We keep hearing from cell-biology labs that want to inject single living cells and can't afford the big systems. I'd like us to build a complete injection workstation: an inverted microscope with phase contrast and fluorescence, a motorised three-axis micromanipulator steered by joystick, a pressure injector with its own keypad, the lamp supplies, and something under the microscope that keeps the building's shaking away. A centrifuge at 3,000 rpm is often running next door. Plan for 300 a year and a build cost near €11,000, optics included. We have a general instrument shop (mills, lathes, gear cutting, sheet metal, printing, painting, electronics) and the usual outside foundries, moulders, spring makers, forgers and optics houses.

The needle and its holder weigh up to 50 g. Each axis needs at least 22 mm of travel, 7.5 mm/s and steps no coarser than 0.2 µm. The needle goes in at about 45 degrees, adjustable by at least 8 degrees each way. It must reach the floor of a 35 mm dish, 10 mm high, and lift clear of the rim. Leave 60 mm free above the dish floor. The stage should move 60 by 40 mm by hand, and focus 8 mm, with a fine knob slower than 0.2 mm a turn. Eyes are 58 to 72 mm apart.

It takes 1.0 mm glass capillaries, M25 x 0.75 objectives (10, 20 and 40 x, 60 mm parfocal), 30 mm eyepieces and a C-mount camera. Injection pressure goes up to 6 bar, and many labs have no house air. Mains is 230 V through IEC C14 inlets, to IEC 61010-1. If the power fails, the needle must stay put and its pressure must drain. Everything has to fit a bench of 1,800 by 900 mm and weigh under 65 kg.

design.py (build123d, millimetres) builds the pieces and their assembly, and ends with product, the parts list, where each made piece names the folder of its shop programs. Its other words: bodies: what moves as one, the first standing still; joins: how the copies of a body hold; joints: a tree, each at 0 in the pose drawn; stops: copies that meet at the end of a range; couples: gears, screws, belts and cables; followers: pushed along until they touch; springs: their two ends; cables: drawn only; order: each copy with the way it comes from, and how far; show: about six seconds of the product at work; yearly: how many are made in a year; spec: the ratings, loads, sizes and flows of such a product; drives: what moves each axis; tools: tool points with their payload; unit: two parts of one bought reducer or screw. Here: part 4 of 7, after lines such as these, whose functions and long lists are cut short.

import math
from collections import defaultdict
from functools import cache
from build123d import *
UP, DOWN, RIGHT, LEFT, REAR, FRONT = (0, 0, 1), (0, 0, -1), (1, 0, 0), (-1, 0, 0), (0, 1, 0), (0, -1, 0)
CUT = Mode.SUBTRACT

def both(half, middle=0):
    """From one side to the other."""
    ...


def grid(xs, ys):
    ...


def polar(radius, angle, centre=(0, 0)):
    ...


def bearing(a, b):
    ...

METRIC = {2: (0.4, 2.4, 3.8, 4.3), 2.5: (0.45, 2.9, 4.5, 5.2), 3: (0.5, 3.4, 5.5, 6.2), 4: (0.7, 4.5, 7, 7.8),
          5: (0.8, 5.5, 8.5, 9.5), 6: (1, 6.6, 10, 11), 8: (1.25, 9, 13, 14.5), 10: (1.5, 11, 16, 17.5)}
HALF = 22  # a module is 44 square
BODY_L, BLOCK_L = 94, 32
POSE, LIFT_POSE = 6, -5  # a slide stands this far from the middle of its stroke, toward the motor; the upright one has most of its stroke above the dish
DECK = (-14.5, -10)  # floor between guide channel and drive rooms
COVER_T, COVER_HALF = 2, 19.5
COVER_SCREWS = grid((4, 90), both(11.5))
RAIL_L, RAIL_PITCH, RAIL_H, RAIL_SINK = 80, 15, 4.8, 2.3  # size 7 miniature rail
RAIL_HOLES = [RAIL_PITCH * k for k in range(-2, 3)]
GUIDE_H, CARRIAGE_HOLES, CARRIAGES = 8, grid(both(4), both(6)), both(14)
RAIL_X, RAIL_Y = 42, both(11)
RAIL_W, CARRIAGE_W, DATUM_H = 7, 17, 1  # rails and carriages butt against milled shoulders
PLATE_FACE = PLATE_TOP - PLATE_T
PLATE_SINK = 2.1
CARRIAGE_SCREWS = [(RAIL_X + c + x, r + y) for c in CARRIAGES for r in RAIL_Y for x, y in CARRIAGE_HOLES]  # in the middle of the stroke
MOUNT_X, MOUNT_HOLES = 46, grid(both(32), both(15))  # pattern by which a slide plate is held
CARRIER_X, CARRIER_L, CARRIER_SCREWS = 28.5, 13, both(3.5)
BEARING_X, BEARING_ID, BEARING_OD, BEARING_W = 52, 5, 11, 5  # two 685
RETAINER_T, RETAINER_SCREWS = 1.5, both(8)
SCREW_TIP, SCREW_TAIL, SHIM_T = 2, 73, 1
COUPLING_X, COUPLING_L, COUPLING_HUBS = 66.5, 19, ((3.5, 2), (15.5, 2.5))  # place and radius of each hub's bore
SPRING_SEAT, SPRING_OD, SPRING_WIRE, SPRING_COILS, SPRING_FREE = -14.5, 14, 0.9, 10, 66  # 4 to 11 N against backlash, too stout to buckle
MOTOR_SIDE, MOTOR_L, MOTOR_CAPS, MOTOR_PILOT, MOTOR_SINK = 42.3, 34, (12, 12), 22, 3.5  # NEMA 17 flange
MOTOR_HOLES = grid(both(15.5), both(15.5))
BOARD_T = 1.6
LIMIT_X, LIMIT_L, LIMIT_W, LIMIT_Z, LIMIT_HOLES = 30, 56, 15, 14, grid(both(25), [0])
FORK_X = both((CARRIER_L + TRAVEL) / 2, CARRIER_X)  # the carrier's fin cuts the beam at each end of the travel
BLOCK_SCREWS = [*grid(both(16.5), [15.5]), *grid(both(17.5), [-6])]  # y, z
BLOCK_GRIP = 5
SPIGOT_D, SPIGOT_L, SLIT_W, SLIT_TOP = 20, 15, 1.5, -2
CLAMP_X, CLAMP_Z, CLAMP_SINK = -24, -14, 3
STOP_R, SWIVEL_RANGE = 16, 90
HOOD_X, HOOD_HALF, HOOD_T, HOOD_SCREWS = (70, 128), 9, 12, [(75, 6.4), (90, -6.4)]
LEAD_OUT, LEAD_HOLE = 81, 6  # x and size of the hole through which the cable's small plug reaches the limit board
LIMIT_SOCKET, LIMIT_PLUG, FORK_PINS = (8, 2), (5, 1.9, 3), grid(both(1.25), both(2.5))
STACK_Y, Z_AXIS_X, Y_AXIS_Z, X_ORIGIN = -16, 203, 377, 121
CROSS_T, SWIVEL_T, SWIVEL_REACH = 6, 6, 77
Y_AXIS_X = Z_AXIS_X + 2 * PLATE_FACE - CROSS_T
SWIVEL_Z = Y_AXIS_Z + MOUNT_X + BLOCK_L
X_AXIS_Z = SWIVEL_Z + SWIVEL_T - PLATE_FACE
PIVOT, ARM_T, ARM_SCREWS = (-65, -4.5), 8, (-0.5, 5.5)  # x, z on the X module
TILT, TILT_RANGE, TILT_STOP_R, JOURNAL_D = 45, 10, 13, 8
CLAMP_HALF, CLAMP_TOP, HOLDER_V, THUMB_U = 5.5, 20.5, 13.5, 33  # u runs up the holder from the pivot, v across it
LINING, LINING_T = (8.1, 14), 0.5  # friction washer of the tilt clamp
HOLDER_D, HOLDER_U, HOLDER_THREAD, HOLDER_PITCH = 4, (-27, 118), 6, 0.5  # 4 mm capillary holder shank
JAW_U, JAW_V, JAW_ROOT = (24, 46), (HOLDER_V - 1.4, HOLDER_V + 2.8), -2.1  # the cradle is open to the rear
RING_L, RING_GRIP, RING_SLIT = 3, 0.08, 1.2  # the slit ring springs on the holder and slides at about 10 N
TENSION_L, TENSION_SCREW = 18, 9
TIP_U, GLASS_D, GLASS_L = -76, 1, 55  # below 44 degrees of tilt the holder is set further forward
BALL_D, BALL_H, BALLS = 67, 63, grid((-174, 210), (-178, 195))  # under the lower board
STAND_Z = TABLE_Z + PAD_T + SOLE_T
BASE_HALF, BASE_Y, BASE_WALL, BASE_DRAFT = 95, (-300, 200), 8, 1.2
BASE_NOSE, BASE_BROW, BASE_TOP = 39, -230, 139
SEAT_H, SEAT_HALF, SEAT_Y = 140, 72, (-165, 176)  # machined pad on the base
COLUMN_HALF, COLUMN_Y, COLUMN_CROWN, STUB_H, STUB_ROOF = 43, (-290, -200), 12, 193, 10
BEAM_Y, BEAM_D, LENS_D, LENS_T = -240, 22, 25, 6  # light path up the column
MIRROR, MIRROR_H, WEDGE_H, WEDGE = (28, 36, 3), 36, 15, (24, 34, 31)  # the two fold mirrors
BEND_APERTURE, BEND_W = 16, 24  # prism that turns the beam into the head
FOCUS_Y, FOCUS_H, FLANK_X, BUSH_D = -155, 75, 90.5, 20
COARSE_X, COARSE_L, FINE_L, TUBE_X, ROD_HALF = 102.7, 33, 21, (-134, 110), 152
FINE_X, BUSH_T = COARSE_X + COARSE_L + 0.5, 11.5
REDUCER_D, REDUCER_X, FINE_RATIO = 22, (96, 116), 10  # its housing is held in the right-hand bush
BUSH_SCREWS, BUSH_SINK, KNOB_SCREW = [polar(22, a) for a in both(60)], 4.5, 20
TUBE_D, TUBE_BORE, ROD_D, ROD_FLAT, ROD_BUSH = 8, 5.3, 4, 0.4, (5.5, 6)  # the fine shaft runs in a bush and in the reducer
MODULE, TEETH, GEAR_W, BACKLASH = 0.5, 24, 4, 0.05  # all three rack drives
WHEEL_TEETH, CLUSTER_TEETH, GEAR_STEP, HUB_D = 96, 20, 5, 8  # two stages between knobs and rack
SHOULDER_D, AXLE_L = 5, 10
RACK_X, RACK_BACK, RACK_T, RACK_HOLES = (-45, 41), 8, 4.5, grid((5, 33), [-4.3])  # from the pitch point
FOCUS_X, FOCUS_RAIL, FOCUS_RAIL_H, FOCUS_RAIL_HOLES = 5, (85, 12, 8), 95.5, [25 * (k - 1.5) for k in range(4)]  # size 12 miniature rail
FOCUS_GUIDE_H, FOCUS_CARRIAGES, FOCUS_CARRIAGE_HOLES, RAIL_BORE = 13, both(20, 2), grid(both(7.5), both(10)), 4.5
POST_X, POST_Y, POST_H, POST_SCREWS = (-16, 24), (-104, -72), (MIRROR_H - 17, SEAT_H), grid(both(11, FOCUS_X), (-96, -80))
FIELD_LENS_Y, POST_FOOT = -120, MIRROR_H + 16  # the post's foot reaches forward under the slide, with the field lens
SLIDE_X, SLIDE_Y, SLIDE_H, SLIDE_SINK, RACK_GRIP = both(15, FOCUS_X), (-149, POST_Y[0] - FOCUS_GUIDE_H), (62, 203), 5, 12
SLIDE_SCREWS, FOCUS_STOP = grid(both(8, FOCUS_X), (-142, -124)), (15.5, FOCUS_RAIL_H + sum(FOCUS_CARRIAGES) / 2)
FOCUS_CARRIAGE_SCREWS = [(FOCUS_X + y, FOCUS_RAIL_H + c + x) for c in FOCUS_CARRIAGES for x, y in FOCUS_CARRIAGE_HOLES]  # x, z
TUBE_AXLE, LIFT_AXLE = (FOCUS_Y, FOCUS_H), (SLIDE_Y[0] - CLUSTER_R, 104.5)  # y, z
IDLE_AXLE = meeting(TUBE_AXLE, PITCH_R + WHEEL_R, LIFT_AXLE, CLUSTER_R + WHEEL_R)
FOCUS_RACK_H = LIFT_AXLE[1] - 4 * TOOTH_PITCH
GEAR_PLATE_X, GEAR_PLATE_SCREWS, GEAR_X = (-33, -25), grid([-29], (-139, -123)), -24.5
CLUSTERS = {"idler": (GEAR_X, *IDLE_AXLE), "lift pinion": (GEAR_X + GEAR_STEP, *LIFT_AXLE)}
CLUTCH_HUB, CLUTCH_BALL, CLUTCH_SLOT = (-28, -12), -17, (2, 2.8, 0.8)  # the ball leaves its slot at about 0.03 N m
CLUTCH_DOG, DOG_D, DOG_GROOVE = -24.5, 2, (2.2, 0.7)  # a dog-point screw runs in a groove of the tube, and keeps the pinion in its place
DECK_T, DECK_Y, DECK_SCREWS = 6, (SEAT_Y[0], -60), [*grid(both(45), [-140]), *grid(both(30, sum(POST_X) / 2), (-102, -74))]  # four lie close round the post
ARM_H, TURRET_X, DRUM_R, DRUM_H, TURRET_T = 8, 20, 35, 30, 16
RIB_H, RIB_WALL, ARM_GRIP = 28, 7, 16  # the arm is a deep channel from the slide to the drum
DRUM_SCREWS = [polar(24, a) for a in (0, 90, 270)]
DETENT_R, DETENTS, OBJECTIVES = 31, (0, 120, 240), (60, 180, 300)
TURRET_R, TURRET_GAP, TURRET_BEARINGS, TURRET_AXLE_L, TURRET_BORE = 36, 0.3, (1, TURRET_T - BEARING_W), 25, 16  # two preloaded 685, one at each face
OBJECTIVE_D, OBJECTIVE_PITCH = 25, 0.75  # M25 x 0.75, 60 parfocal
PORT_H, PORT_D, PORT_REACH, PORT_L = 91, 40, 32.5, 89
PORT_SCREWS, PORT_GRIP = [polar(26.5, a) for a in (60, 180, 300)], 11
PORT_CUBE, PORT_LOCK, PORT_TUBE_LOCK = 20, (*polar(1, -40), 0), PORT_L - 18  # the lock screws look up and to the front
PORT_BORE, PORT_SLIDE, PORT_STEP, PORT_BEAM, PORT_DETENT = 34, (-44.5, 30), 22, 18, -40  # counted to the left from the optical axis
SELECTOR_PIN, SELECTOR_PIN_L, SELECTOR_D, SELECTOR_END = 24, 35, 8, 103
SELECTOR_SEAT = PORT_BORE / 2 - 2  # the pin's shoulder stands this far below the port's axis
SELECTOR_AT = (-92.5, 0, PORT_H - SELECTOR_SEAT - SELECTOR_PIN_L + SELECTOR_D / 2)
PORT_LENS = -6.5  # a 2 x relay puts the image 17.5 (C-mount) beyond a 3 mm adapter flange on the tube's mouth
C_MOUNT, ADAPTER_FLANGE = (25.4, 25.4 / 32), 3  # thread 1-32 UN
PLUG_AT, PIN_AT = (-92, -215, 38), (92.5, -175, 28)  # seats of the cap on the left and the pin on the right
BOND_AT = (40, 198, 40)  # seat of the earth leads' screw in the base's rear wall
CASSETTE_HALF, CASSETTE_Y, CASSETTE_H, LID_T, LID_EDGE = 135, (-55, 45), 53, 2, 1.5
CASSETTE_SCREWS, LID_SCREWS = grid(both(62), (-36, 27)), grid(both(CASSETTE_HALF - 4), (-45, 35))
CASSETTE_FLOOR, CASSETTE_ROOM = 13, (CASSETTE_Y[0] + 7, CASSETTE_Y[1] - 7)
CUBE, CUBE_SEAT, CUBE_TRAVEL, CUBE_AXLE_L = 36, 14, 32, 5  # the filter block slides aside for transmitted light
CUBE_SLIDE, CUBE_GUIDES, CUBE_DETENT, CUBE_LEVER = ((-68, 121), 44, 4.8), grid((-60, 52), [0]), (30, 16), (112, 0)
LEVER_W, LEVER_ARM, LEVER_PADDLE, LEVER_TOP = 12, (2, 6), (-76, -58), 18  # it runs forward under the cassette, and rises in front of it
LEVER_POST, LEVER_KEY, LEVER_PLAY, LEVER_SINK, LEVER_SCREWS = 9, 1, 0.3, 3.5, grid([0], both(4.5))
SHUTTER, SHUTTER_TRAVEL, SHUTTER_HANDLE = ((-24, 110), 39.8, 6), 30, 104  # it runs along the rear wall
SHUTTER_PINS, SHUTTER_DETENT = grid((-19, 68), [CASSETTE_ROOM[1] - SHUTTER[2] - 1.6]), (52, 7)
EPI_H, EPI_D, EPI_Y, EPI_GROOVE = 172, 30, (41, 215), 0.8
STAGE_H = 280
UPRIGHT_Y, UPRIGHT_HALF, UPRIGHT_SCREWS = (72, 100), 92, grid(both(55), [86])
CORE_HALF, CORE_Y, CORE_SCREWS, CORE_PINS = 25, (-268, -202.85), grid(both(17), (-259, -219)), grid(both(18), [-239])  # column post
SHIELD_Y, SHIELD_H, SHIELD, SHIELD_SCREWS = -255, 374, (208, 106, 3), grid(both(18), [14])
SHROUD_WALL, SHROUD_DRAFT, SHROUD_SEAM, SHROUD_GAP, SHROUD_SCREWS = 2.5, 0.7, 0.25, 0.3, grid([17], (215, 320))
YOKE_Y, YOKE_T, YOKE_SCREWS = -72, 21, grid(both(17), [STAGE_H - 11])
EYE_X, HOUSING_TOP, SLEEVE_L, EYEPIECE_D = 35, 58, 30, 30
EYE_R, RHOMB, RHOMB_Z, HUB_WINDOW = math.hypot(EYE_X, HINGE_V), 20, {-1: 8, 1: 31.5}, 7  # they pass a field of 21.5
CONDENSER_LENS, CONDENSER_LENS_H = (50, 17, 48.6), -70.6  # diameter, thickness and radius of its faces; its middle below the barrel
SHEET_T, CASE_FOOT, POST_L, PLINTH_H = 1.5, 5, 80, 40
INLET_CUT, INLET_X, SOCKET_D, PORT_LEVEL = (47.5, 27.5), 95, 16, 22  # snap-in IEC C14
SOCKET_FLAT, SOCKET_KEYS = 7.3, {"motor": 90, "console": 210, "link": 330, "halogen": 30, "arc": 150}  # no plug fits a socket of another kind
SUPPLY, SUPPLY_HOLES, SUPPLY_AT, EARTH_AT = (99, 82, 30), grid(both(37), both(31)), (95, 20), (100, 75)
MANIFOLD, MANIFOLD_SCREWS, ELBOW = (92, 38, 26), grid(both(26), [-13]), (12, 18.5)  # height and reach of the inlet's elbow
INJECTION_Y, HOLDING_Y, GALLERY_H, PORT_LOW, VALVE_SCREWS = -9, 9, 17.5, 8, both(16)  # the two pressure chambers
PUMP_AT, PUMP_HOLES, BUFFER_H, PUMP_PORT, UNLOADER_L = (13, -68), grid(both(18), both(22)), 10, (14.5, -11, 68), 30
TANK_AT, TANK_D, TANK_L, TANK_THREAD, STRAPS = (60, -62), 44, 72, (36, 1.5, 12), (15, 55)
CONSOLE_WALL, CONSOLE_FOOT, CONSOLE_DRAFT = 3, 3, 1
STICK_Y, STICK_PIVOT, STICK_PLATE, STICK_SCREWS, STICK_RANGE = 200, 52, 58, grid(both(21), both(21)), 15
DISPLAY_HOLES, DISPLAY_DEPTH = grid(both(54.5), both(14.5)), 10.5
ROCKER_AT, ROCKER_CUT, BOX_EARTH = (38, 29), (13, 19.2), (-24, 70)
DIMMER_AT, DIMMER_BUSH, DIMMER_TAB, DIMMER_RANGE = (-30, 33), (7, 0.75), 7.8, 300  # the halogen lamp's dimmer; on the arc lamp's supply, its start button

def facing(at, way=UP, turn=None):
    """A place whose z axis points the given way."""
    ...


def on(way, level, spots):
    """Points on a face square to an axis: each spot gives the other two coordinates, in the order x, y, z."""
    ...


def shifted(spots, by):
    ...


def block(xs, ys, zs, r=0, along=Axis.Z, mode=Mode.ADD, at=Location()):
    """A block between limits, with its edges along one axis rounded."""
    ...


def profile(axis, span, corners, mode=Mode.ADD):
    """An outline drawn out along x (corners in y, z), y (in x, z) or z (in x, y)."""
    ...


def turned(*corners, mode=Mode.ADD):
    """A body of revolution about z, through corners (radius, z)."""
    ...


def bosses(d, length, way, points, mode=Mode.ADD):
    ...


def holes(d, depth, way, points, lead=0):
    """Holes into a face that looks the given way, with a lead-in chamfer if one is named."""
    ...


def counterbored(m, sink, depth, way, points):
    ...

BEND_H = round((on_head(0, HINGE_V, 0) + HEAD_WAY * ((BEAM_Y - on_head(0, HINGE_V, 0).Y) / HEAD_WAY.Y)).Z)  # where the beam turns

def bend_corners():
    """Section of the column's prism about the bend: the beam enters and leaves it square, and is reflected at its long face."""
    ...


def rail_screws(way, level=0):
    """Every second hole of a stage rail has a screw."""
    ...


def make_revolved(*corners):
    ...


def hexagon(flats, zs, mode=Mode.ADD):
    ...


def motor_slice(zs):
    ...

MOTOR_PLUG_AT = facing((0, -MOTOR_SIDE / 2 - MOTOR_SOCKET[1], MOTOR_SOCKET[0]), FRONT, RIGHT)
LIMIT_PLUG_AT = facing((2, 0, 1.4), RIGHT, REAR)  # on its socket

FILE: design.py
def make_motor_stator():
    with BuildPart() as stator:
        motor_slice((MOTOR_CAPS[1] - MOTOR_L, -MOTOR_CAPS[0]))
        holes(22.4, MOTOR_L, UP, [(0, 0, 0)])
        holes(METRIC[3][1], MOTOR_L, UP, on(UP, 0, MOTOR_HOLES))
    return stator.part


def make_motor_rotor():
    low, high = MOTOR_CAPS[1] - MOTOR_L + 0.2, -MOTOR_CAPS[0] - 0.2
    return make_revolved((0, 4 - MOTOR_L), (2.5, 4 - MOTOR_L), (2.5, low), (11, low), (11, high), (2.5, high), (2.5, 14.7), (2.2, 15), (0, 15))


def make_coupling():
    """Bellows coupling with a set screw in each hub, 4 mm at z = 0 and 5 mm at the far end."""
    folds = [c for z in (7, 9, 11) for c in ((5.5, z), (5.5, z + 0.6), (7, z + 0.6), (7, z + 1.4))][:-2]
    with BuildPart() as coupling:
        turned((2, 0), (7.5, 0), (7.5, 7), *folds, (5.5, 12), (7.5, 12), (7.5, COUPLING_L), (2.5, COUPLING_L), (2.5, 12), (4.5, 12), (4.5, 7), (2, 7))
        holes(3, 7.5, REAR, [(0, 7.5, z) for z, _ in COUPLING_HUBS])
    return coupling.part


def rail_section(play=0, width=RAIL_W, height=RAIL_H):
    w = width / 2 + play
    side = [(w, -play), (w, height - 2.6), (w - 0.6, height - 2), (w - 0.6, height - 1.5), (w, height - 0.9), (w, height + play)]
    return [*side, *[(-y, z) for y, z in reversed(side)]]


def make_guide_rail(length, spots):
    with BuildPart() as rail:
        profile(Axis.X, both(length / 2), rail_section())
        counterbored(2, RAIL_SINK, RAIL_H, UP, on(UP, RAIL_H, grid(spots, [0])))
    return rail.part


def make_guide_carriage():
    with BuildPart() as carriage:
        block(both(6.75), both(CARRIAGE_W / 2), (1.5, GUIDE_H))
        block(both(11.25), both(8.25), (1.5, GUIDE_H - 0.3))
        profile(Axis.X, both(12), rail_section(0.04), CUT)
        holes(2, 2.8, UP, on(UP, GUIDE_H, CARRIAGE_HOLES))
    return carriage.part


def make_focus_rail():
    length, width, height = FOCUS_RAIL
    with BuildPart() as rail:
        profile(Axis.X, both(length / 2), rail_section(0, width, height))
        counterbored(3, RAIL_BORE, height, UP, on(UP, height, grid(FOCUS_RAIL_HOLES, [0])))
    return rail.part


def make_focus_carriage():
    with BuildPart() as carriage:
        block(both(10.85), both(13.5), (3, FOCUS_GUIDE_H))
        block(both(17.35), both(13.25), (3, FOCUS_GUIDE_H - 0.3))
        profile(Axis.X, both(18), rail_section(0.04, *FOCUS_RAIL[1:]), CUT)
        holes(3, 3.5, UP, on(UP, FOCUS_GUIDE_H, FOCUS_CARRIAGE_HOLES))
    return carriage.part


def make_limit_fork():
    with BuildPart() as fork:
        block(both(1.7), both(3.2), (-5.4, 0))
        block(both(2), both(1.5), (-5.4, -1), mode=CUT)
    return fork.part


def make_cable_bush(wall, cable):
    """Rubber bend protector that snaps into a 7 mm hole; z = 0 on the wall's outside."""
    return make_revolved((cable / 2, -wall - 1.5), (3.4, -wall - 1.5), (4, -wall), (3.5, -wall), (3.5, 0), (5.5, 0), (5.5, 3), (cable / 2 + 0.9, 22), (cable / 2, 22))


def make_lead_grommet():
    r = LEAD_HOLE / 2 + 0.05
    return make_revolved((1.5, -4), (r, -4), (r, 0), (4, 0), (4, 1), (1.5, 1))


def make_capillary():
    return make_revolved((0.03, 0), (0.08, 0), (GLASS_D / 2, 9), (GLASS_D / 2, GLASS_L), (0.3, GLASS_L), (0.3, 9))


def make_tennis_ball():
    """Flattened by its load."""
    with BuildPart() as ball:
        with Locations((0, 0, BALL_H / 2)):
            Sphere(BALL_D / 2)
        block(both(40), both(40), (0, BALL_H), mode=Mode.INTERSECT)
    return ball.part


def make_glass(width, depth, height, corner=0):
    with BuildPart() as glass:
        block(both(width / 2), both(depth / 2), (0, height), r=corner)
    return glass.part


def make_prism(side):
    """Right-angle prism that stands on one short face; the other looks toward +y."""
    with BuildPart() as prism:
        profile(Axis.X, both(side / 2), [(-side / 2, 0), (side / 2, 0), (side / 2, side)])
    return prism.part


def make_rhomb():
    """Takes a beam that rises on the z axis out along x, and sends it up again."""
    half = RHOMB / 2
    with BuildPart() as rhomb:
        profile(Axis.Y, both(half), [(-half, 0), (EYE_R - half, 0), (EYE_R + half, RHOMB), (half, RHOMB)])
    return rhomb.part


def make_head_splitter():
    """Cemented on a rhomb's first face, it lets half the light go straight on."""
    half = RHOMB / 2
    with BuildPart() as wedge:
        profile(Axis.Y, both(half), [(-half, 0), (half, RHOMB), (-half, RHOMB)])
    return wedge.part


def make_column_prism():
    with BuildPart() as prism:
        profile(Axis.X, both(BEND_W / 2), bend_corners())
    return prism.part


def make_filter_block():
    """Its housing, without the filters."""
    with BuildPart() as cube:
        block(both(CUBE / 2), both(CUBE / 2), (0, CASSETTE_H - CUBE_SEAT - 0.3), r=5.5)
        holes(BEAM_D, CASSETTE_H, DOWN, [(0, 0, 0)])
        holes(BEAM_D - 2, CUBE / 2, REAR, [(0, CUBE / 2, EPI_H - SEAT_H - CUBE_SEAT)])
    return cube.part


def make_lens():
    with BuildPart() as lens:
        bosses(LENS_D, LENS_T, UP, [(0, 0, 0)])
    return lens.part


def make_condenser_lens():
    """Biconvex, about its middle."""
    d, thickness, curve = CONDENSER_LENS
    with BuildPart() as lens:
        Cylinder(d / 2, thickness)
        for side in (-1, 1):
            with Locations((0, 0, side * (curve - thickness / 2))):
                Sphere(curve, mode=Mode.INTERSECT)
    return lens.part


def make_objective():
    return make_revolved((8, -5), (OBJECTIVE_D / 2, -5), (OBJECTIVE_D / 2, 0), (14.5, 0), (14.5, 30), (12, 33), (12, 39), (6, 44), (0, 44), (0, 40), (8, 30))


def make_eyepiece():
    r = EYEPIECE_D / 2
    return make_revolved((12, -22), (r, -22), (r, 0), (18.5, 0), (18.5, 9), (17.5, 10), (17.5, 18), (16, 19), (16, 23), (17, 24), (17, 37, 1.5), (13.5, 37), (12.5, 33), (12.5, 30), (12, 30))


def make_eye_lens():
    with BuildPart() as lens:
        with Locations((0, 0, 6)):
            Sphere(30)
        turned((0, 30), (12.5, 30), (12.5, 40), (0, 40), mode=Mode.INTERSECT)
    return lens.part


def make_reducer_carrier():
    """The reducer's slow side: a socket for the focus tube, and a hub for the coarse knob."""
    socket, end, hub = (x - REDUCER_X[0] for x in (TUBE_X[1], REDUCER_X[1], -TUBE_X[0]))
    return make_revolved((3.98, 0.3), (6.95, 0.3), (6.95, end), (4, end), (4, hub), (2.05, hub), (2.05, end - 0.5), (3.05, end - 0.5), (3.05, socket), (3.98, socket))


def make_reducer_sun():
    """The reducer's fast side, with a D bore."""
    low, high, r = TUBE_X[1] - REDUCER_X[0] + 0.1, REDUCER_X[1] - REDUCER_X[0] - 0.6, ROD_D / 2 + 0.01
    with BuildPart() as sun:
        turned((r, low), (3, low), (3, high), (r, high))
        block((r - ROD_FLAT, r + 0.1), both(1.3), (low, high))
    return sun.part


def make_shoulder_screw(length):
    """M4, with its shoulder standing on z = 0."""
    r = SHOULDER_D / 2
    with BuildPart() as screw:
        turned((0, -6), (2, -6), (2, 0), (r, 0), (r, length), (4.25, length), (4.25, length + 3), (0, length + 3))
        hexagon(2.5, (length + 1, length + 3), CUT)
    return screw.part


def make_plunger_body():
    return make_revolved((0, -12), (2.1, -12), (2.5, -11.6), (2.5, -0.4), (2.1, 0), (1.46, 0), (1.46, -0.18), (1.55, -0.18), (1.55, -7.4), (0, -7.4))


def make_plunger_ball():
    with BuildPart() as ball:
        Sphere(1.5)
    return ball.part


def make_halogen_lamp():
    with BuildPart() as lamp:
        block(both(16), both(7), (0, 3), r=3)
        bosses(16, 12, UP, [(0, 0, 0)])
        turned((0, 12), (4.5, 12), (4.5, 34, 4), (0, 34))
        holes(METRIC[3][1], 3, DOWN, on(DOWN, 0, grid(both(12), [0])))
    return lamp.part


def make_arc_lamp_house():
    """Its collar, along -y, clamps on the illuminator tube."""
    with BuildPart() as house:
        block(both(42), (20, 85), (-50, 70), r=6)
        bosses(42, 20, REAR, [(0, 0, 0)])
        holes(EPI_D + 0.05, 20, FRONT, [(0, 0, 0)])
        holes(4, 7, UP, [(0, 10, 21)])
        for x in range(-30, 31, 10):
            block(both(2, x), (28, 77), (66, 70), mode=CUT)
    return house.part


def make_lamp_starter():
    with BuildPart() as starter:
        block(both(45), both(35), (2, 62), r=5)
        fillet(starter.edges().group_by(Axis.Z)[-1], 3)
        block(both(41), both(31), (0, 2), r=3)
        with Locations((10, 0, 62)):
            Sphere(11)
    return starter.part


def make_power_supply(size=SUPPLY):
    length, width, height = size
    with BuildPart() as supply:
        block(both(length / 2), both(width / 2), (0, height))
        block((length / 2 - 17, length / 2), both(width / 2 - 1), (14, height), mode=CUT)  # over the terminals
        holes(3, 3.5, DOWN, on(DOWN, 0, SUPPLY_HOLES))
    return supply.part


def snap_in_body(cut, rim, depth):
    """Body, rim and catches of a part that snaps into a panel whose outside is z = 0."""
    block(both(cut[0] / 2 - 0.1), both(cut[1] / 2 - 0.1), (-depth, 0), r=1.2)
    block(both(rim[0] / 2), both(rim[1] / 2), (0, rim[2]), r=1)
    for side in (-1, 1):
        edge = side * (cut[0] / 2 - 0.1)
        profile(Axis.Y, both(3), [(edge, -SHEET_T), (edge + side * 0.6, -SHEET_T), (edge, -SHEET_T - 6)])


def make_mains_inlet():
    with BuildPart() as inlet:
        snap_in_body(INLET_CUT, (51.5, 31, 3), 24)
        block((-22, -5), both(12), (-14, 3), r=2, mode=CUT)
        block((7, 20), both(9.5), (3, 6), r=1)
    return inlet.part


def make_rocker_switch():
    with BuildPart() as switch:
        snap_in_body(ROCKER_CUT[::-1], (23, 16, 2), 12.5)
        profile(Axis.Y, both(5), [(-8, 2), (8, 2), (8, 6), (0, 3.6), (-8, 3)])
    return switch.part


def panel_control_body():
    """Case, threaded bush and locating tab of a control that stands on the back of a panel at z = 0."""
    bosses(16.5, 8.5, DOWN, [(0, 0, 0)])
    bosses(DIMMER_BUSH[0], 7, UP, [(0, 0, 0)])
    block(both(0.45, DIMMER_TAB), both(1.2), (-0.5, 1.5))


def make_dimmer_body():
    with BuildPart() as body:
        panel_control_body()
        block(both(7), (-12.5, 0), (-3.3, -1.9))
        for x in (-5, 0, 5):
            block(both(1.1, x), (-17.5, 0), (-3.8, -3.3))
        holes(6.1, 8.5, UP, [(0, 0, 7)])
    return body.part


def make_dimmer_shaft():
    with BuildPart() as shaft:
        turned((0, -1.4), (3, -1.4), (3, 19.5), (2.5, 20), (0, 20))
        block(both(3), (1.5, 3), (10, 20), mode=CUT)
    return shaft.part


def make_dimmer_knob():
    with BuildPart() as knob:
        turned((3.03, 2.5), (7, 2.5), (7, 0), (10, 0), (10, 15.4), (9.4, 16), (0, 16), (0, 13), (3.03, 13))
        holes(3, 10, REAR, [(0, 10, 6)])
        block(both(0.4), (-10, -4), (15.7, 16), mode=CUT)  # its pointer
    return knob.part


def make_start_button():
    with BuildPart() as button:
        panel_control_body()
        turned((0, 7), (2.5, 7), (2.5, 12, 0.8), (0, 12))
    return button.part


def make_panel_socket(kind):
    with BuildPart() as socket:
        turned((0, -12), (SOCKET_D / 2, -12), (SOCKET_D / 2, 0), (9.5, 0), (9.5, 2), (SOCKET_D / 2, 2), (SOCKET_D / 2, 8), (6, 8), (6, 0), (0, 0))
        block(both(8), (SOCKET_FLAT, 9), (-12, 0), mode=CUT)
        block((5, 6.5), both(0.8), (0, 7), at=Rot(0, 0, SOCKET_KEYS[kind]))
    return socket.part


def make_cable_plug(kind):
    with BuildPart() as plug:
        turned((0, 0), (5.95, 0), (5.95, 8), (SOCKET_D / 2, 8), (SOCKET_D / 2, 2.5), (9.5, 2.5), (9.5, 12), (7.5, 13), (7.5, 28), (4.5, 34), (3, 34), (3, 20), (0, 20))
        block((4.9, 6.5), both(0.9), (0, 7.5), mode=CUT, at=Rot(0, 0, SOCKET_KEYS[kind]))
    return plug.part


def make_valve(*ports):
    with BuildPart() as valve:
        block(both(6), both(MANIFOLD[1] / 2), (0, 8))
        block(both(6), both(12), (8, 32), r=1.5)
        holes(METRIC[2][1], 8, DOWN, on(DOWN, 0, grid([0], VALVE_SCREWS)))
        holes(1.8, 5, DOWN, on(DOWN, 0, grid([0], (0, *ports))))
    return valve.part


def make_screw_in(m, thread, flats, d, length, bore=2.5):
    """A fitting, valve or sensor that screws into a port at z = 0."""
    with BuildPart() as fitting:
        bosses(m, thread, DOWN, [(0, 0, 0)])
        hexagon(flats, (0, 4))
        bosses(d, length, UP, [(0, 0, 0)])
        holes(bore, thread + 3, DOWN, [(0, 0, -thread)])
        holes(4, length - 3, UP, [(0, 0, length)])
    return fitting.part


def make_elbow():
    """Screws into a port at z = 0, and swivels; its tube leaves toward +x."""
    height, reach = ELBOW
    with BuildPart() as elbow:
        bosses(5, 4, DOWN, [(0, 0, 0)])
        hexagon(8, (0, 4))
        block(both(5.25), both(5.25), (4, height + 5.25), r=2, along=Axis.Y)
        bosses(10, reach, RIGHT, [(0, 0, height)])
        holes(2.5, height + 5, DOWN, [(0, 0, -4)])
        holes(4, reach + 1, RIGHT, [(reach, 0, height)])
    return elbow.part


def make_compressor():
    with BuildPart() as pump:
        block(both(23), both(27), (0, 3), r=4)
        block(both(12), (-27, 5), (3, 62), r=4)
        block(both(14.5), (-27, 5), (62, 74), r=4)
        bosses(26, 30, REAR, [(0, 5, 24)])
        holes(METRIC[3][1], 3, DOWN, on(DOWN, 0, PUMP_HOLES))
        holes(5, 6, RIGHT, [PUMP_PORT])
    return pump.part


def make_rubber_mount():
    with BuildPart() as mount:
        bosses(9, BUFFER_H, UP, [(0, 0, 0)])
        holes(3, 4.2, DOWN, [(0, 0, 0)])
        holes(3, 4.2, UP, [(0, 0, BUFFER_H)])
    return mount.part


def make_strap():
    """Saddle clip with a pressed-in nut in each foot; the vessel runs along x."""
    r = TANK_D / 2
    with BuildPart() as strap:
        block(both(6), both(r + 1), (0, r))
        bosses(TANK_D + 2, 12, RIGHT, [(-6, 0, r + 1)])
        block(both(6), both(r + 14), (0, 4))
        holes(TANK_D, 12, LEFT, [(-6, 0, r + 1)])
        block(both(6), both(r), (1, r + 1), mode=CUT)
        holes(3, 4, DOWN, on(DOWN, 0, grid([0], both(r + 8))))
    return strap.part


def make_tube_plug():
    return make_revolved((1, -8), (2.5, -8), (2.5, 0), (7.5, 0), (7.5, 8), (4, 10), (4, 19), (6.5, 20), (6.5, 29), (3, 32), (1, 32))


def make_display(width, height):
    """Character LCD; z = 0 is its board's face."""
    with BuildPart() as display:
        block(both(58), both(18), (-BOARD_T, 0))
        block(both(width / 2 + 3), both(height / 2 + 3), (0, DISPLAY_DEPTH - CONSOLE_WALL - 0.1))
        block(both(width / 2 - 0.3), both(height / 2 - 0.3), (0, DISPLAY_DEPTH - 1.5), r=1)
        holes(2.5, BOARD_T, UP, on(UP, 0, DISPLAY_HOLES))
    return display.part


def make_stick_base():
    """Gimbal case of the joystick; the origin is its pivot."""
    plate = STICK_PLATE - STICK_PIVOT
    with BuildPart() as base:
        block(both(25), both(25), (plate - 2, plate), r=3)
        block(both(17), both(17), (-30, plate), r=3)
        Sphere(10.05, mode=CUT)
        turned((0, 0), (5.9, 0), (9.5, plate), (0, plate), mode=CUT)
        holes(3.2, 2, UP, on(UP, plate, STICK_SCREWS))
    return base.part


def make_stick_lever():
    with BuildPart() as lever:
        Sphere(10)
        turned((0, 0), (5.5, 0), (5.5, 49), (4, 49), (4, 71), (0, 71))
    return lever.part


# ======================================================================================================
# Where each copy lies, on which body, and in what order it goes on
# ======================================================================================================

PLACES, BODIES, JOINS, FASTENERS = defaultdict(list), defaultdict(list, frame=[]), [], {}
STANDARD = {"Cap": "ISO4762 M", "Countersunk": "ISO10642 M", "Set": "ISO4026 M", "Pan": "ISO7045 M", "Tapping": "TAPPING "}

class Unit:
    """A sub-assembly that is built aside. Places and ways are given in its own frame."""

    def __init__(self, name, frame=Location(), body="frame"):
        self.name, self.frame, self.body, self.steps = name, frame, body, []

    def point(self, *at):
        return [round(c, 3) for c in (self.frame * Pos(*at)).position]

    def way(self, way):
        return [round(c, 6) for c in (self.frame * Pos(way)).position - self.frame.position]

    def copy(self, piece, place=Location(), body=None):
        PLACES[piece].append(self.frame * place)
        name = f"{piece}-{len(PLACES[piece])}"
        BODIES[body or self.body].append(name)
        return name

    def step(self, names, way, travel=40, **more):
        self.steps.append({"put": list(names), **({"from": self.way(way), "travel": travel} if self.steps else {}), **more})
        return names

    def put(self, piece, place=Location(), way=UP, travel=40, body=None, join=None):
        return self.put_all(piece, [place], way, travel, body, join)[0]

    def put_all(self, piece, places, way=UP, travel=40, body=None, join=None):
        names = [self.copy(piece, place, body) for place in places]
        JOINS.extend([name, *join] for name in names if join)
        return self.step(names, way, travel)

    def screws(self, kind, m, length, way, points, body=None, travel=None):
        piece = f"{kind} screw {'' if kind == 'Tapping' else 'M'}{m}x{length}"
        FASTENERS[piece] = (kind, m, length)
        return self.put_all(piece, [facing(p, way) for p in points], way, travel or length + 35, body)

    def plunger(self, point, way, body, look=UP, housing=None, kind="Detent"):
        """A sprung ball, set 0.1 back from the face at the point."""
        place = facing(point, look)
        return self.step([self.copy(f"{kind} plunger", place * Pos(0, 0, -0.1), housing), self.copy(f"{kind} ball", place * Pos(0, 0, -0.92), body)], way)

    def bush(self, cable, place, wall, holder):
        """A bend protector in a wall, and behind it the collar that is crimped on the cable and takes its pull."""
        out = Plane(place).z_dir
        self.put(f"{cable} bush", place, out, 10, join=(holder, "snap"))
        self.put("Thin cable collar" if cable == "Console cable" else "Cable collar", place * Pos(0, 0, -wall - 1.5 - 2.5), -out, 4)

    def part(self, name, frame=Location(), body=None):
        return Unit(f"{self.name}, {name}", self.frame * frame, body or self.body)

    def take(self, unit, way=UP, travel=100, path=()):
        move = {"path": [self.way(leg) for leg in path]} if path else {"from": self.way(way), "travel": travel}
        self.steps.append({"group": unit.name, "steps": unit.steps})
        self.steps.append({"put": ["@" + unit.name], **(move if len(self.steps) > 1 else {})})


def along_x(x, y=0, z=0):
    return facing((x, y, z), RIGHT, REAR)


def on_focus(x, way=RIGHT):
    """A place on the focus knobs' axis, out from the middle; its x points down."""
    return facing((way[0] * x, FOCUS_Y, FOCUS_H), way, DOWN)


def mesh(pinion, teeth, phase, wheel):
    """The angle at which a focus wheel meshes with a pinion whose first tooth stands at a phase."""
    line = bearing(pinion, wheel)
    return line + 180 + (180 - (phase - line) * teeth) / WHEEL_TEETH


def fit_guide(unit, places, way, slide_on, moving, spots=CARRIAGES):
    """Rails are pushed against their shoulders and screwed down; their carriages then slide on from the end."""
    for place in places:
        unit.put("Guide rail", place, way)
        unit.screws("Cap", 2, 6, way, [(place * Pos(x, 0, RAIL_H - RAIL_SINK)).position for x in RAIL_HOLES], travel=20)
        for x in spots[::-1]:
            unit.put("Guide carriage", place * Pos(x, 0, 0), slide_on, RAIL_L, moving)


def fit_rails(unit, ways):
    """Each rail is pushed against its groove's datum wall and screwed down."""
    for way in ways:
        unit.put("Stage rail", way, Plane(way).z_dir)
        unit.screws("Cap", 2, 6, Plane(way).z_dir, rail_screws(way, RAIL_H - RAIL_SINK), travel=20)


def build_module(axis, frame, body, plate_body, guard, pose=POSE, plate="Slide plate", spring="Bias spring"):
    """One linear module; either its body or its slide plate is the one that moves."""
    module, rotor, nut_x = Unit(f"{axis} module", frame, body), f"{axis} rotor", CARRIER_X + pose
    module.housing = module.put("Module body")
    fit_guide(module, [Pos(RAIL_X, y, DECK[0]) * Rot(180, 0, 0) for y in RAIL_Y], DOWN, LEFT, plate_body, [pose + x for x in CARRIAGES])

    carrier = module.part("nut carrier", Pos(nut_x, 0, 0), plate_body)
    module.carrier = carrier.put("Nut carrier")
    module.nut = carrier.put("Lead nut", along_x(-CARRIER_L / 2), LEFT, 20, join=(module.carrier, "press"))
    module.take(carrier, UP, 50)

    spindle, end = module.part("spindle", body=rotor), BEARING_X + 2 * BEARING_W
    module.screw = spindle.put("Lead screw", along_x(0))
    for x in (BEARING_X, BEARING_X + BEARING_W):
        spindle.step([spindle.copy("Bearing inner ring", along_x(x)), spindle.copy("Bearing outer ring", along_x(x), body)], RIGHT, 25)
    spindle.put("Bearing shim", along_x(end), RIGHT, 15)
    spindle.put("Lock nut", along_x(end + SHIM_T), RIGHT, 15)  # with threadlocker, as are all set screws and plungers
    module.take(spindle, RIGHT, 100)
    module.put("Bearing retainer", Pos(end, 0, 0) * Rot(0, 90, 90), RIGHT)
    module.screws("Cap", 2, 5, RIGHT, on(RIGHT, end + RETAINER_T, grid(RETAINER_SCREWS, [0])))

    module.put(plate, Pos(0, 0, PLATE_FACE), DOWN, 20, plate_body)
    module.screws("Cap", 2, 5, DOWN, on(DOWN, PLATE_FACE + PLATE_SINK, shifted(CARRIAGE_SCREWS, (pose, 0))), plate_body, 10)
    # The carrier's screws are tightened with the slide run up to the bearings, so that the lead screw centres its own nut
    module.screws("Cap", 2, 8, DOWN, [(nut_x + x, 0, PLATE_FACE + PLATE_SINK) for x in CARRIER_SCREWS], plate_body, 12)

    module.put("Bellows coupling", along_x(COUPLING_X), RIGHT, 55, rotor)
    flange = facing((BODY_L, 0, 0), LEFT, UP)
    module.motor = module.step([module.copy("Motor caps", flange), module.copy("Motor stator", flange), module.copy("Motor rotor", flange, rotor)], RIGHT)
    module.screws("Set", 3, 5, UP, [(COUPLING_X + x, 0, r + 5) for x, r in COUPLING_HUBS], rotor, 25)
    module.screws("Cap", 3, 35, RIGHT, on(RIGHT, BODY_L + MOTOR_L - MOTOR_SINK, MOTOR_HOLES))
    if guard:
        module.put("Motor guard", along_x(BODY_L + MOTOR_L), RIGHT, 10, join=(module.motor[0], "glue"))

    limits = module.part("limit board", Pos(0, 0, LIMIT_Z))
    board = limits.put("Limit board", Pos(LIMIT_X, 0, 0))
    limits.put_all("Limit fork", [Pos(x, 0, 0) for x in FORK_X], DOWN, 10, join=(board, "solder"))
    socket_at = Pos(LIMIT_X + LIMIT_SOCKET[0], LIMIT_SOCKET[1], BOARD_T)
    socket = limits.put("Limit socket", socket_at, UP, 10, join=(board, "solder"))
    module.take(limits, UP, 20)
    module.screws("Cap", 2, 5, UP, on(UP, LIMIT_Z + BOARD_T, shifted(LIMIT_HOLES, (LIMIT_X, 0))), travel=15)

    module.spring = module.put(spring, along_x(SPRING_SEAT), LEFT, 45)
    module.block = module.put("End block", Location(), LEFT)
    module.screws("Cap", 3, 10, LEFT, on(LEFT, -BLOCK_GRIP, BLOCK_SCREWS))
    # The cable's eight cores end in two crimped plugs: hood and cable come off together, and nothing is spliced
    module.put("Limit plug", Pos(0, 0, LIMIT_Z) * socket_at * LIMIT_PLUG_AT, RIGHT, 4, join=(socket, "press"))
    module.put("Lead grommet", facing((LEAD_OUT, -HALF, 0), FRONT), FRONT, 10, join=(module.housing, "press"))
    module.put("Motor plug", flange * MOTOR_PLUG_AT, FRONT, 10, join=(module.motor[0], "press"))
    hood = module.part("hood", Pos(0, -HALF, 0))
    shell = hood.put("Cable hood")
    hood.bush("Motor cable", facing((HOOD_X[0], -HOOD_T / 2, 0), LEFT), 4, shell)
    module.take(hood, FRONT, 15)
    module.screws("Cap", 2, 16, FRONT, on(FRONT, -HALF - HOOD_T, HOOD_SCREWS), travel=20)
    module.put("Module cover", Pos(0, 0, HALF - COVER_T), UP, 10)
    module.screws("Countersunk", 2, 6, UP, on(UP, HALF, COVER_SCREWS), travel=10)
    module.plate_body, module.rotor, module.pose = plate_body, rotor, pose
    return module


def clamp_screw(unit, module):
    place = unit.frame.inverse() * module.frame * facing((CLAMP_X, CLAMP_SINK - HALF, CLAMP_Z), FRONT)
    return unit.screws("Cap", 4, 30, Plane(place).z_dir, [place.position], module.body)[0]


# ---- Manipulator
Y = build_module("Y", facing((Y_AXIS_X, STACK_Y + MOUNT_X, Y_AXIS_Z), LEFT, FRONT), "frame", "Y link", guard=True)
Z = build_module("Z", facing((Z_AXIS_X, STACK_Y, Y_AXIS_Z + MOUNT_X), RIGHT, DOWN), "Z link", "Y link", guard=True, pose=LIFT_POSE, plate="Lift plate", spring="Lift spring")
X = build_module("X", Pos(X_ORIGIN, STACK_Y, X_AXIS_Z), "X link", "swivel", guard=False)

Z.put("Cross plate", Pos(MOUNT_X, 0, PLATE_FACE - CROSS_T) * Rot(0, 0, 90), DOWN, 10, "Y link")
Z.screws("Countersunk", 3, 10, DOWN, on(DOWN, PLATE_FACE - CROSS_T, shifted(MOUNT_HOLES, (MOUNT_X, 0))), "Y link")
SWIVEL_PIN = Z.put("Dowel 3x10", facing((6 - BLOCK_L, *polar(STOP_R, SWIVEL_RANGE / 2)), LEFT), LEFT, 12, join=(Z.block, "press"))
SWIVEL = X.put("Swivel plate", Pos(Z_AXIS_X - X_ORIGIN, 0, SWIVEL_Z - X_AXIS_Z), DOWN, 10, "swivel")
X.screws("Countersunk", 3, 10, DOWN, on(DOWN, PLATE_FACE - SWIVEL_T, shifted(MOUNT_HOLES, (MOUNT_X, 0))), "swivel")

angle_head = X.part("angle head")
ARM = angle_head.put("Angle arm")
SPIGOT = angle_head.put("Head spigot", facing((-BLOCK_L, 0, 0), RIGHT, UP), RIGHT, 10)
angle_head.screws("Cap", 2.5, 12, RIGHT, on(RIGHT, SPIGOT_L - 8 - BLOCK_L, grid([0], ARM_SCREWS)))
tool = angle_head.part("tool", Pos(PIVOT[0], ARM_T / 2 + LINING_T + CLAMP_HALF, PIVOT[1]) * Rot(0, -TILT, 0), "tool")
TOOL_CARRIER = tool.put("Tool carrier")
TILT_PIN = tool.put("Dowel 2.5x10", facing(on(FRONT, 5 - CLAMP_HALF, [polar(TILT_STOP_R, -5)])[0], FRONT), FRONT, 12, join=(TOOL_CARRIER, "press"))
TILT_LINING = tool.put("Tilt lining", facing((0, -CLAMP_HALF, 0), FRONT), FRONT, 12, join=(TOOL_CARRIER, "glue"))
holder = tool.part("holder", along_x(0, 0, HOLDER_V))
HOLDER = holder.put("Holder tube")
holder.put("Tension sleeve", Pos(0, 0, JAW_U[1]), UP, 80)
holder.screws("Set", 2.5, 3, RIGHT, [(HOLDER_D / 2 + 3, 0, JAW_U[1] + TENSION_SCREW)], travel=10)
holder.put("Tube ferrule", Pos(0, 0, HOLDER_U[1]), UP, 10)
holder.put("Tube nut", Pos(0, 0, HOLDER_U[1]), UP, 10)
holder.put("Depth ring", Pos(0, 0, JAW_U[0] - RING_L), DOWN, 60, join=(HOLDER, "press"))
grip = holder.part("grip head", Pos(0, 0, HOLDER_U[0]))
grip.put("Grip head")
SEALS = [grip.put("Grip O-ring", Pos(0, 0, z), UP, 12) for z in (-3.25, -2.4)]
grip.put("Sealing washer", Pos(0, 0, -2), UP, 12)
holder.take(grip, DOWN, 15)
holder.put("Micropipette", Pos(0, 0, TIP_U), DOWN, 20, join=(SEALS[0], "press"))  # slid in loose; the grip head then squeezes the rings
tool.take(holder, path=[(0, 0, JAW_V[0] - HOLDER_V + HOLDER_D / 2 + 0.1), (0, 20, 0)])  # it lifts over the cradle's lip, loaded
tool.put("Holder screw", Pos(THUMB_U, 0, HOLDER_V + HOLDER_D / 2 + 6), UP, 12)
angle_head.take(tool, REAR, 20)
angle_head.put("Tilt washer", facing((PIVOT[0], -ARM_T / 2, PIVOT[1]), FRONT), FRONT, 10, "tool")
angle_head.put("Tilt knob", facing((PIVOT[0], -ARM_T / 2 - LINING_T, PIVOT[1]), FRONT), FRONT, 25, "tool")
X.take(angle_head, LEFT, 30)
clamp_screw(X, X)
JOINS.append([SPIGOT, X.block, "clamp"])

# ---- Microscope: base and focus drive
stand = Unit("microscope", Pos(0, 0, STAND_Z))
BASE = stand.put("Base")
stand.put("Lens", Pos(0, 0, SEAT_H - LENS_T), join=(BASE, "glue"))
stand.put("Blanking cap", facing(PLUG_AT, LEFT), LEFT)
stand.put("Earthing screw", facing(PIN_AT, RIGHT), RIGHT)
BOND = facing(BOND_AT, REAR)  # one screw holds the tags of the three earth leads
stand.put("Toothed washer", BOND, REAR)
for k in range(3):
    stand.put("Earth tag", BOND * Pos(0, 0, 0.5 + 0.8 * k), REAR)
stand.screws("Pan", 4, 8, REAR, [(BOND * Pos(0, 0, 2.9)).position])

focus = stand.part("focus slide")
GUIDE_POST = focus.put("Guide post")
focus.put("Lens", facing((0, FIELD_LENS_Y, MIRROR_H), REAR), FRONT, 15, join=(GUIDE_POST, "glue"))
FOCUS_WAY = facing((FOCUS_X, POST_Y[0], FOCUS_RAIL_H), FRONT, UP)
focus.put("Focus rail", FOCUS_WAY, FRONT)
focus.screws("Cap", 3, 8, FRONT, [(FOCUS_WAY * Pos(x, 0, FOCUS_RAIL[2] - RAIL_BORE)).position for x in FOCUS_RAIL_HOLES], travel=25)
for x in FOCUS_CARRIAGES:
    focus.put("Focus carriage", FOCUS_WAY * Pos(x, 0, 0), UP, FOCUS_RAIL[0] + 10, "nosepiece")
slide = focus.part("bar", body="nosepiece")
bar = slide.put("Focus slide")
FOCUS_PIN = slide.put("Dowel 4x24", facing((FOCUS_STOP[0], SLIDE_Y[1] - 8, FOCUS_STOP[1]), REAR), REAR, 20, join=(bar, "press"))
FOCUS_RACK = slide.put("Rack", facing((SLIDE_X[0] - RACK_T, SLIDE_Y[0], FOCUS_RACK_H), RIGHT, UP), LEFT, 10)
slide.screws("Cap", 2, 16, RIGHT, [(SLIDE_X[0] + RACK_GRIP, SLIDE_Y[0] - y, FOCUS_RACK_H + x) for x, y in RACK_HOLES])
focus.take(slide, FRONT, 30)
focus.screws("Cap", 3, 30, FRONT, on(FRONT, SLIDE_Y[0] + SLIDE_SINK, FOCUS_CARRIAGE_SCREWS), "nosepiece")
focus.put("Deck plate", Pos(0, 0, SEAT_H), UP, 80)
focus.screws("Countersunk", 5, 16, UP, on(UP, SEAT_H + DECK_T, POST_SCREWS))
stand.take(focus, UP, 160)
stand.screws("Countersunk", 4, 14, UP, on(UP, SEAT_H + DECK_T, DECK_SCREWS))

gears = stand.part("focus gears")
gears.put("Gear plate")
WHEELS, PINIONS = {}, {}
PHASES = {"idler": mesh(TUBE_AXLE, TEETH, -90, IDLE_AXLE), "lift pinion": mesh(IDLE_AXLE, CLUSTER_TEETH, 0, LIFT_AXLE)}
for name, seat in CLUSTERS.items():
    cluster = gears.part(name, along_x(*seat), name)
    PINIONS[name] = cluster.put("Cluster pinion")
    WHEELS[name] = cluster.put("Focus wheel", Rot(0, 0, PHASES[name]), DOWN, 10, join=(PINIONS[name], "press"))
    gears.take(cluster, RIGHT, 25)
    gears.put("Gear axle", along_x(*seat), RIGHT, 25)
stand.take(gears, path=[(0, -2, 0), (0, 0, -150)])
stand.screws("Countersunk", 4, 14, UP, on(UP, SEAT_H + DECK_T, GEAR_PLATE_SCREWS))

shaft = stand.part("focus shaft", body="coarse knobs")
tube = shaft.put("Focus tube", on_focus(0))
shaft.put("Shaft bush", on_focus(TUBE_X[0]), LEFT, 10, join=(tube, "press"))
REDUCER = shaft.step([shaft.copy(f"Reducer {piece}", on_focus(REDUCER_X[0]), body)
                      for piece, body in (("sun", "fine knobs"), ("carrier", "coarse knobs"), ("housing", "frame"))], RIGHT)
JOINS.append([REDUCER[1], tube, "press"])
shaft.put("Focus bush", on_focus(FLANK_X), LEFT, 250, "frame")
shaft.screws("Set", 3, 8, DOWN, [(FLANK_X + BUSH_T - 3, FOCUS_Y, FOCUS_H - REDUCER_D / 2 - 8)], "frame", 25)
stand.take(shaft, RIGHT, 250)
FOCUS_PINION = stand.put("Clutch pinion", on_focus(GEAR_X), LEFT, 130, "coarse knobs")
stand.plunger((GEAR_X + CLUTCH_BALL, FOCUS_Y, FOCUS_H - TUBE_D / 2 - 0.07), DOWN, "coarse knobs", housing="coarse knobs")
# Run in to the groove's floor, and locked a quarter turn back
stand.put("Clutch screw", facing((GEAR_X + CLUTCH_DOG, FOCUS_Y, FOCUS_H - TUBE_D / 2 + DOG_GROOVE[1] - 0.12), DOWN), DOWN, 20, "coarse knobs")
stand.put("Focus bush", on_focus(FLANK_X, LEFT), LEFT, 55)
for way in (LEFT, RIGHT):
    stand.screws("Cap", 3, 12, way, [(on_focus(FLANK_X + BUSH_T - BUSH_SINK, way) * Pos(x, y)).position for x, y in BUSH_SCREWS])
    stand.put("Focus shim", on_focus(FLANK_X + BUSH_T, way), way)
    FOCUS_WASHER = stand.put("Focus wave washer", on_focus(FLANK_X + BUSH_T + SHIM_T, way), way)
    COARSE = stand.put("Coarse knob", on_focus(COARSE_X, way), way, body="coarse knobs")
    stand.screws("Set", 4, 8, DOWN, [(on_focus(COARSE_X + KNOB_SCREW, way) * Pos(TUBE_D / 2 + 8, 0)).position], "coarse knobs", 30)
stand.put("Fine shaft", on_focus(0), LEFT, 2 * ROD_HALF, "fine knobs")
for way, flat in ((LEFT, 0), (RIGHT, ROD_FLAT)):
    stand.put("Fine knob", on_focus(FINE_X, way), way, body="fine knobs")
    stand.screws("Set", 3, 6, DOWN, [(on_focus(FINE_X + 8, way) * Pos(ROD_D / 2 - flat + 6, 0)).position], "fine knobs", 25)

# ---- Side port, filter cassette and nosepiece
PORT = facing((-FLANK_X, 0, PORT_H), LEFT, UP)
port = stand.part("side port", PORT)
PORT_MOUNT = port.put("Port mount")
port.put("Port lens", Pos(0, 0, PORT_LENS), UP, 50, join=(PORT_MOUNT, "glue"))
cubes = port.part("slide", Pos(0, 0, -FLANK_X), "port slide")
carrier = cubes.put("Port slide")
for piece, z in (("Port splitter", 0), ("Path glass", -PORT_STEP)):
    cubes.put(piece, Pos(0, 0, z - PORT_CUBE / 2), RIGHT, 40, join=(carrier, "glue"))
port.take(cubes, DOWN, 90)
PORT_BALL_AT = (PORT_BORE / 2 - 0.05, 0, PORT_DETENT)
PORT_PLUNGER = port.plunger(Vector(PORT_BALL_AT) - (0, 0, FLANK_X), LEFT, "port detent", RIGHT, "port slide", "Light")
stand.take(port, LEFT, 160)
stand.screws("Cap", 3, 16, LEFT, [(PORT * Pos(x, y, PORT_GRIP)).position for x, y in PORT_SCREWS])
SELECTOR = facing((0, 0, SELECTOR_AT[2]), LEFT, UP)
stand.put("Selector rod", SELECTOR, LEFT, 100, "port slide")
PORT_PIN = stand.put("Selector pin", facing((-SELECTOR_PIN, 0, PORT_H - SELECTOR_SEAT), DOWN), DOWN, 90, "port slide")
stand.put("Selector knob", SELECTOR * Pos(0, 0, SELECTOR_END), LEFT, 20, "port slide")
stand.put("Port tube", PORT * Pos(0, 0, PORT_REACH), LEFT)
stand.put("Camera adapter", PORT * Pos(0, 0, PORT_REACH + PORT_L), LEFT)
stand.put("Port cap", PORT * Pos(0, 0, PORT_REACH + PORT_L + ADAPTER_FLANGE), LEFT)
for length, z in ((8, PORT_REACH - 8), (6, PORT_REACH + PORT_TUBE_LOCK)):
    lock = PORT * facing(Vector(PORT_LOCK) * (22 + length) + (0, 0, z), PORT_LOCK)
    stand.screws("Set", 4, length, Plane(lock).z_dir, [lock.position])
stand.put("Port screw", PORT * facing((22 + 12, 0, PORT_REACH + PORT_L - 28), RIGHT))

cassette = stand.part("cassette", Pos(0, 0, SEAT_H))
housing = cassette.put("Cassette")
cassette.put_all("Dowel 3x16", [Pos(x, y, CASSETTE_FLOOR - 6) for x, y in SHUTTER_PINS], UP, 50, join=(housing, "press"))
CUBE_BALL_AT, SHUTTER_BALL_AT = (*CUBE_DETENT, CASSETTE_FLOOR), (SHUTTER_DETENT[0], CASSETTE_ROOM[1], CASSETTE_FLOOR + SHUTTER_DETENT[1])
CUBE_CARRIER = cassette.put("Cube slide", Pos(0, 0, CASSETTE_FLOOR), UP, 50, "cube slide")
CUBE_SCREWS = cassette.put_all("Slide screw", [Pos(x, y, CASSETTE_FLOOR) for x, y in CUBE_GUIDES], UP, 50)
cassette.put("Cube lever", Pos(*CUBE_LEVER, 0), DOWN, 25, "cube slide")
cassette.screws("Cap", 3, 12, DOWN, on(DOWN, LEVER_ARM[0] + LEVER_SINK, shifted(LEVER_SCREWS, CUBE_LEVER)), "cube slide")
CUBE_PLUNGER = cassette.plunger(CUBE_BALL_AT, DOWN, "cube detent")
BLADE = cassette.put("Shutter", facing((0, CASSETTE_ROOM[1], CASSETTE_FLOOR), FRONT, RIGHT), UP, 50, "shutter")
SHUTTER_PLUNGER = cassette.plunger(SHUTTER_BALL_AT, REAR, "shutter detent", FRONT)
stand.take(cassette, UP, 70)
stand.screws("Cap", 4, 20, UP, on(UP, SEAT_H + CASSETTE_FLOOR, CASSETTE_SCREWS), travel=70)
stand.put("Filter block", Pos(0, 0, SEAT_H + CUBE_SEAT), UP, 50, "cube slide")
LID = stand.put("Cassette lid", Pos(0, 0, SEAT_H + CASSETTE_H))
stand.screws("Pan", 3, 6, UP, on(UP, SEAT_H + CASSETTE_H + LID_T, LID_SCREWS))
SHUTTER_PIN = stand.put("Shutter pin", Pos(SHUTTER_HANDLE, CASSETTE_ROOM[1] - SHUTTER[2] / 2, SEAT_H + CASSETTE_FLOOR + SHUTTER[1]), body="shutter")

nose = stand.part("nosepiece", Pos(TURRET_X, 0, SLIDE_H[1] + ARM_H), "nosepiece")
nose.put("Nosepiece drum")
TURRET_DETENT = (*polar(DETENT_R, DETENTS[1]), DRUM_H + TURRET_GAP)
PLUNGER = nose.plunger(TURRET_DETENT, DOWN, "detent")
nose.put("Focus arm", Pos(-TURRET_X, 0, -ARM_H), DOWN)
nose.screws("Countersunk", 4, 16, DOWN, on(DOWN, -ARM_H, DRUM_SCREWS))
nose.put("Bearing shim", Pos(0, 0, DRUM_H))
turret = nose.part("turret", Pos(0, 0, DRUM_H), "turret")
TURRET = turret.put("Turret")
CLICK_RING = turret.put("Click ring", Pos(0, 0, TURRET_GAP), DOWN, 10, join=(TURRET, "glue"))  # bonded in a jig that clocks it to the threads
for z, way in zip(TURRET_BEARINGS, (DOWN, UP)):
    rings = turret.step([turret.copy("Bearing inner ring", Pos(0, 0, z), "nosepiece"), turret.copy("Bearing outer ring", Pos(0, 0, z))], way, 20)
    JOINS.append([rings[1], TURRET, "press"])  # the inner rings slide on the axle, and take the spring's push
nose.take(turret, UP, 20)
nose.put("Bearing shim", Pos(0, 0, DRUM_H + TURRET_BEARINGS[1] + BEARING_W))
nose.put("Turret spring", Pos(0, 0, DRUM_H + TURRET_T + SHIM_T))
nose.put("Turret screw", Pos(0, 0, DRUM_H))
stand.take(nose)
stand.screws("Cap", 5, 25, UP, on(UP, SLIDE_H[1] + ARM_GRIP, SLIDE_SCREWS), "nosepiece")

# ---- Column, upright and stage
column = stand.part("column")
post = column.put("Column post")
column.put("Relay lens", Pos(0, BEAM_Y, STUB_H), DOWN, join=(post, "glue"))
column.put("Column prism", Pos(0, BEAM_Y, BEND_H), RIGHT, 45, join=(post, "glue"))
column.put("Stage yoke", Location(), REAR)
column.screws("Cap", 5, 45, FRONT, on(FRONT, CORE_Y[0] + 31, YOKE_SCREWS), travel=90)
column.put("Shield", facing((0, SHIELD_Y + SHIELD[2], SHIELD_H), FRONT, RIGHT), REAR)
column.screws("Pan", 3, 8, REAR, on(REAR, SHIELD_Y + SHIELD[2], shifted(SHIELD_SCREWS, (0, SHIELD_H))))
stand.put_all("Dowel 5x16", [Pos(x, y, STUB_H - 8) for x, y in CORE_PINS], UP, 20, join=(BASE, "press"))
stand.take(column)
stand.screws("Cap", 6, 20, DOWN, on(DOWN, STUB_H - STUB_ROOF + 1, CORE_SCREWS), travel=215)
stand.put("Left shroud", Location(), LEFT, 60)
stand.put("Right shroud", Location(), RIGHT, 60)
stand.screws("Pan", 3, 8, REAR, [(s * x, COLUMN_Y[1] - 0.17, h) for s in (-1, 1) for x, h in SHROUD_SCREWS], travel=22)
stand.put("Upright", Location(), UP, 150)
stand.screws("Cap", 6, 20, DOWN, on(DOWN, BASE_TOP - BASE_WALL + 1, UPRIGHT_SCREWS), travel=160)

STAGE = Pos(0, 0, STAGE_H)
bed = stand.part("stage bed", STAGE)
BED = bed.put("Stage bed")
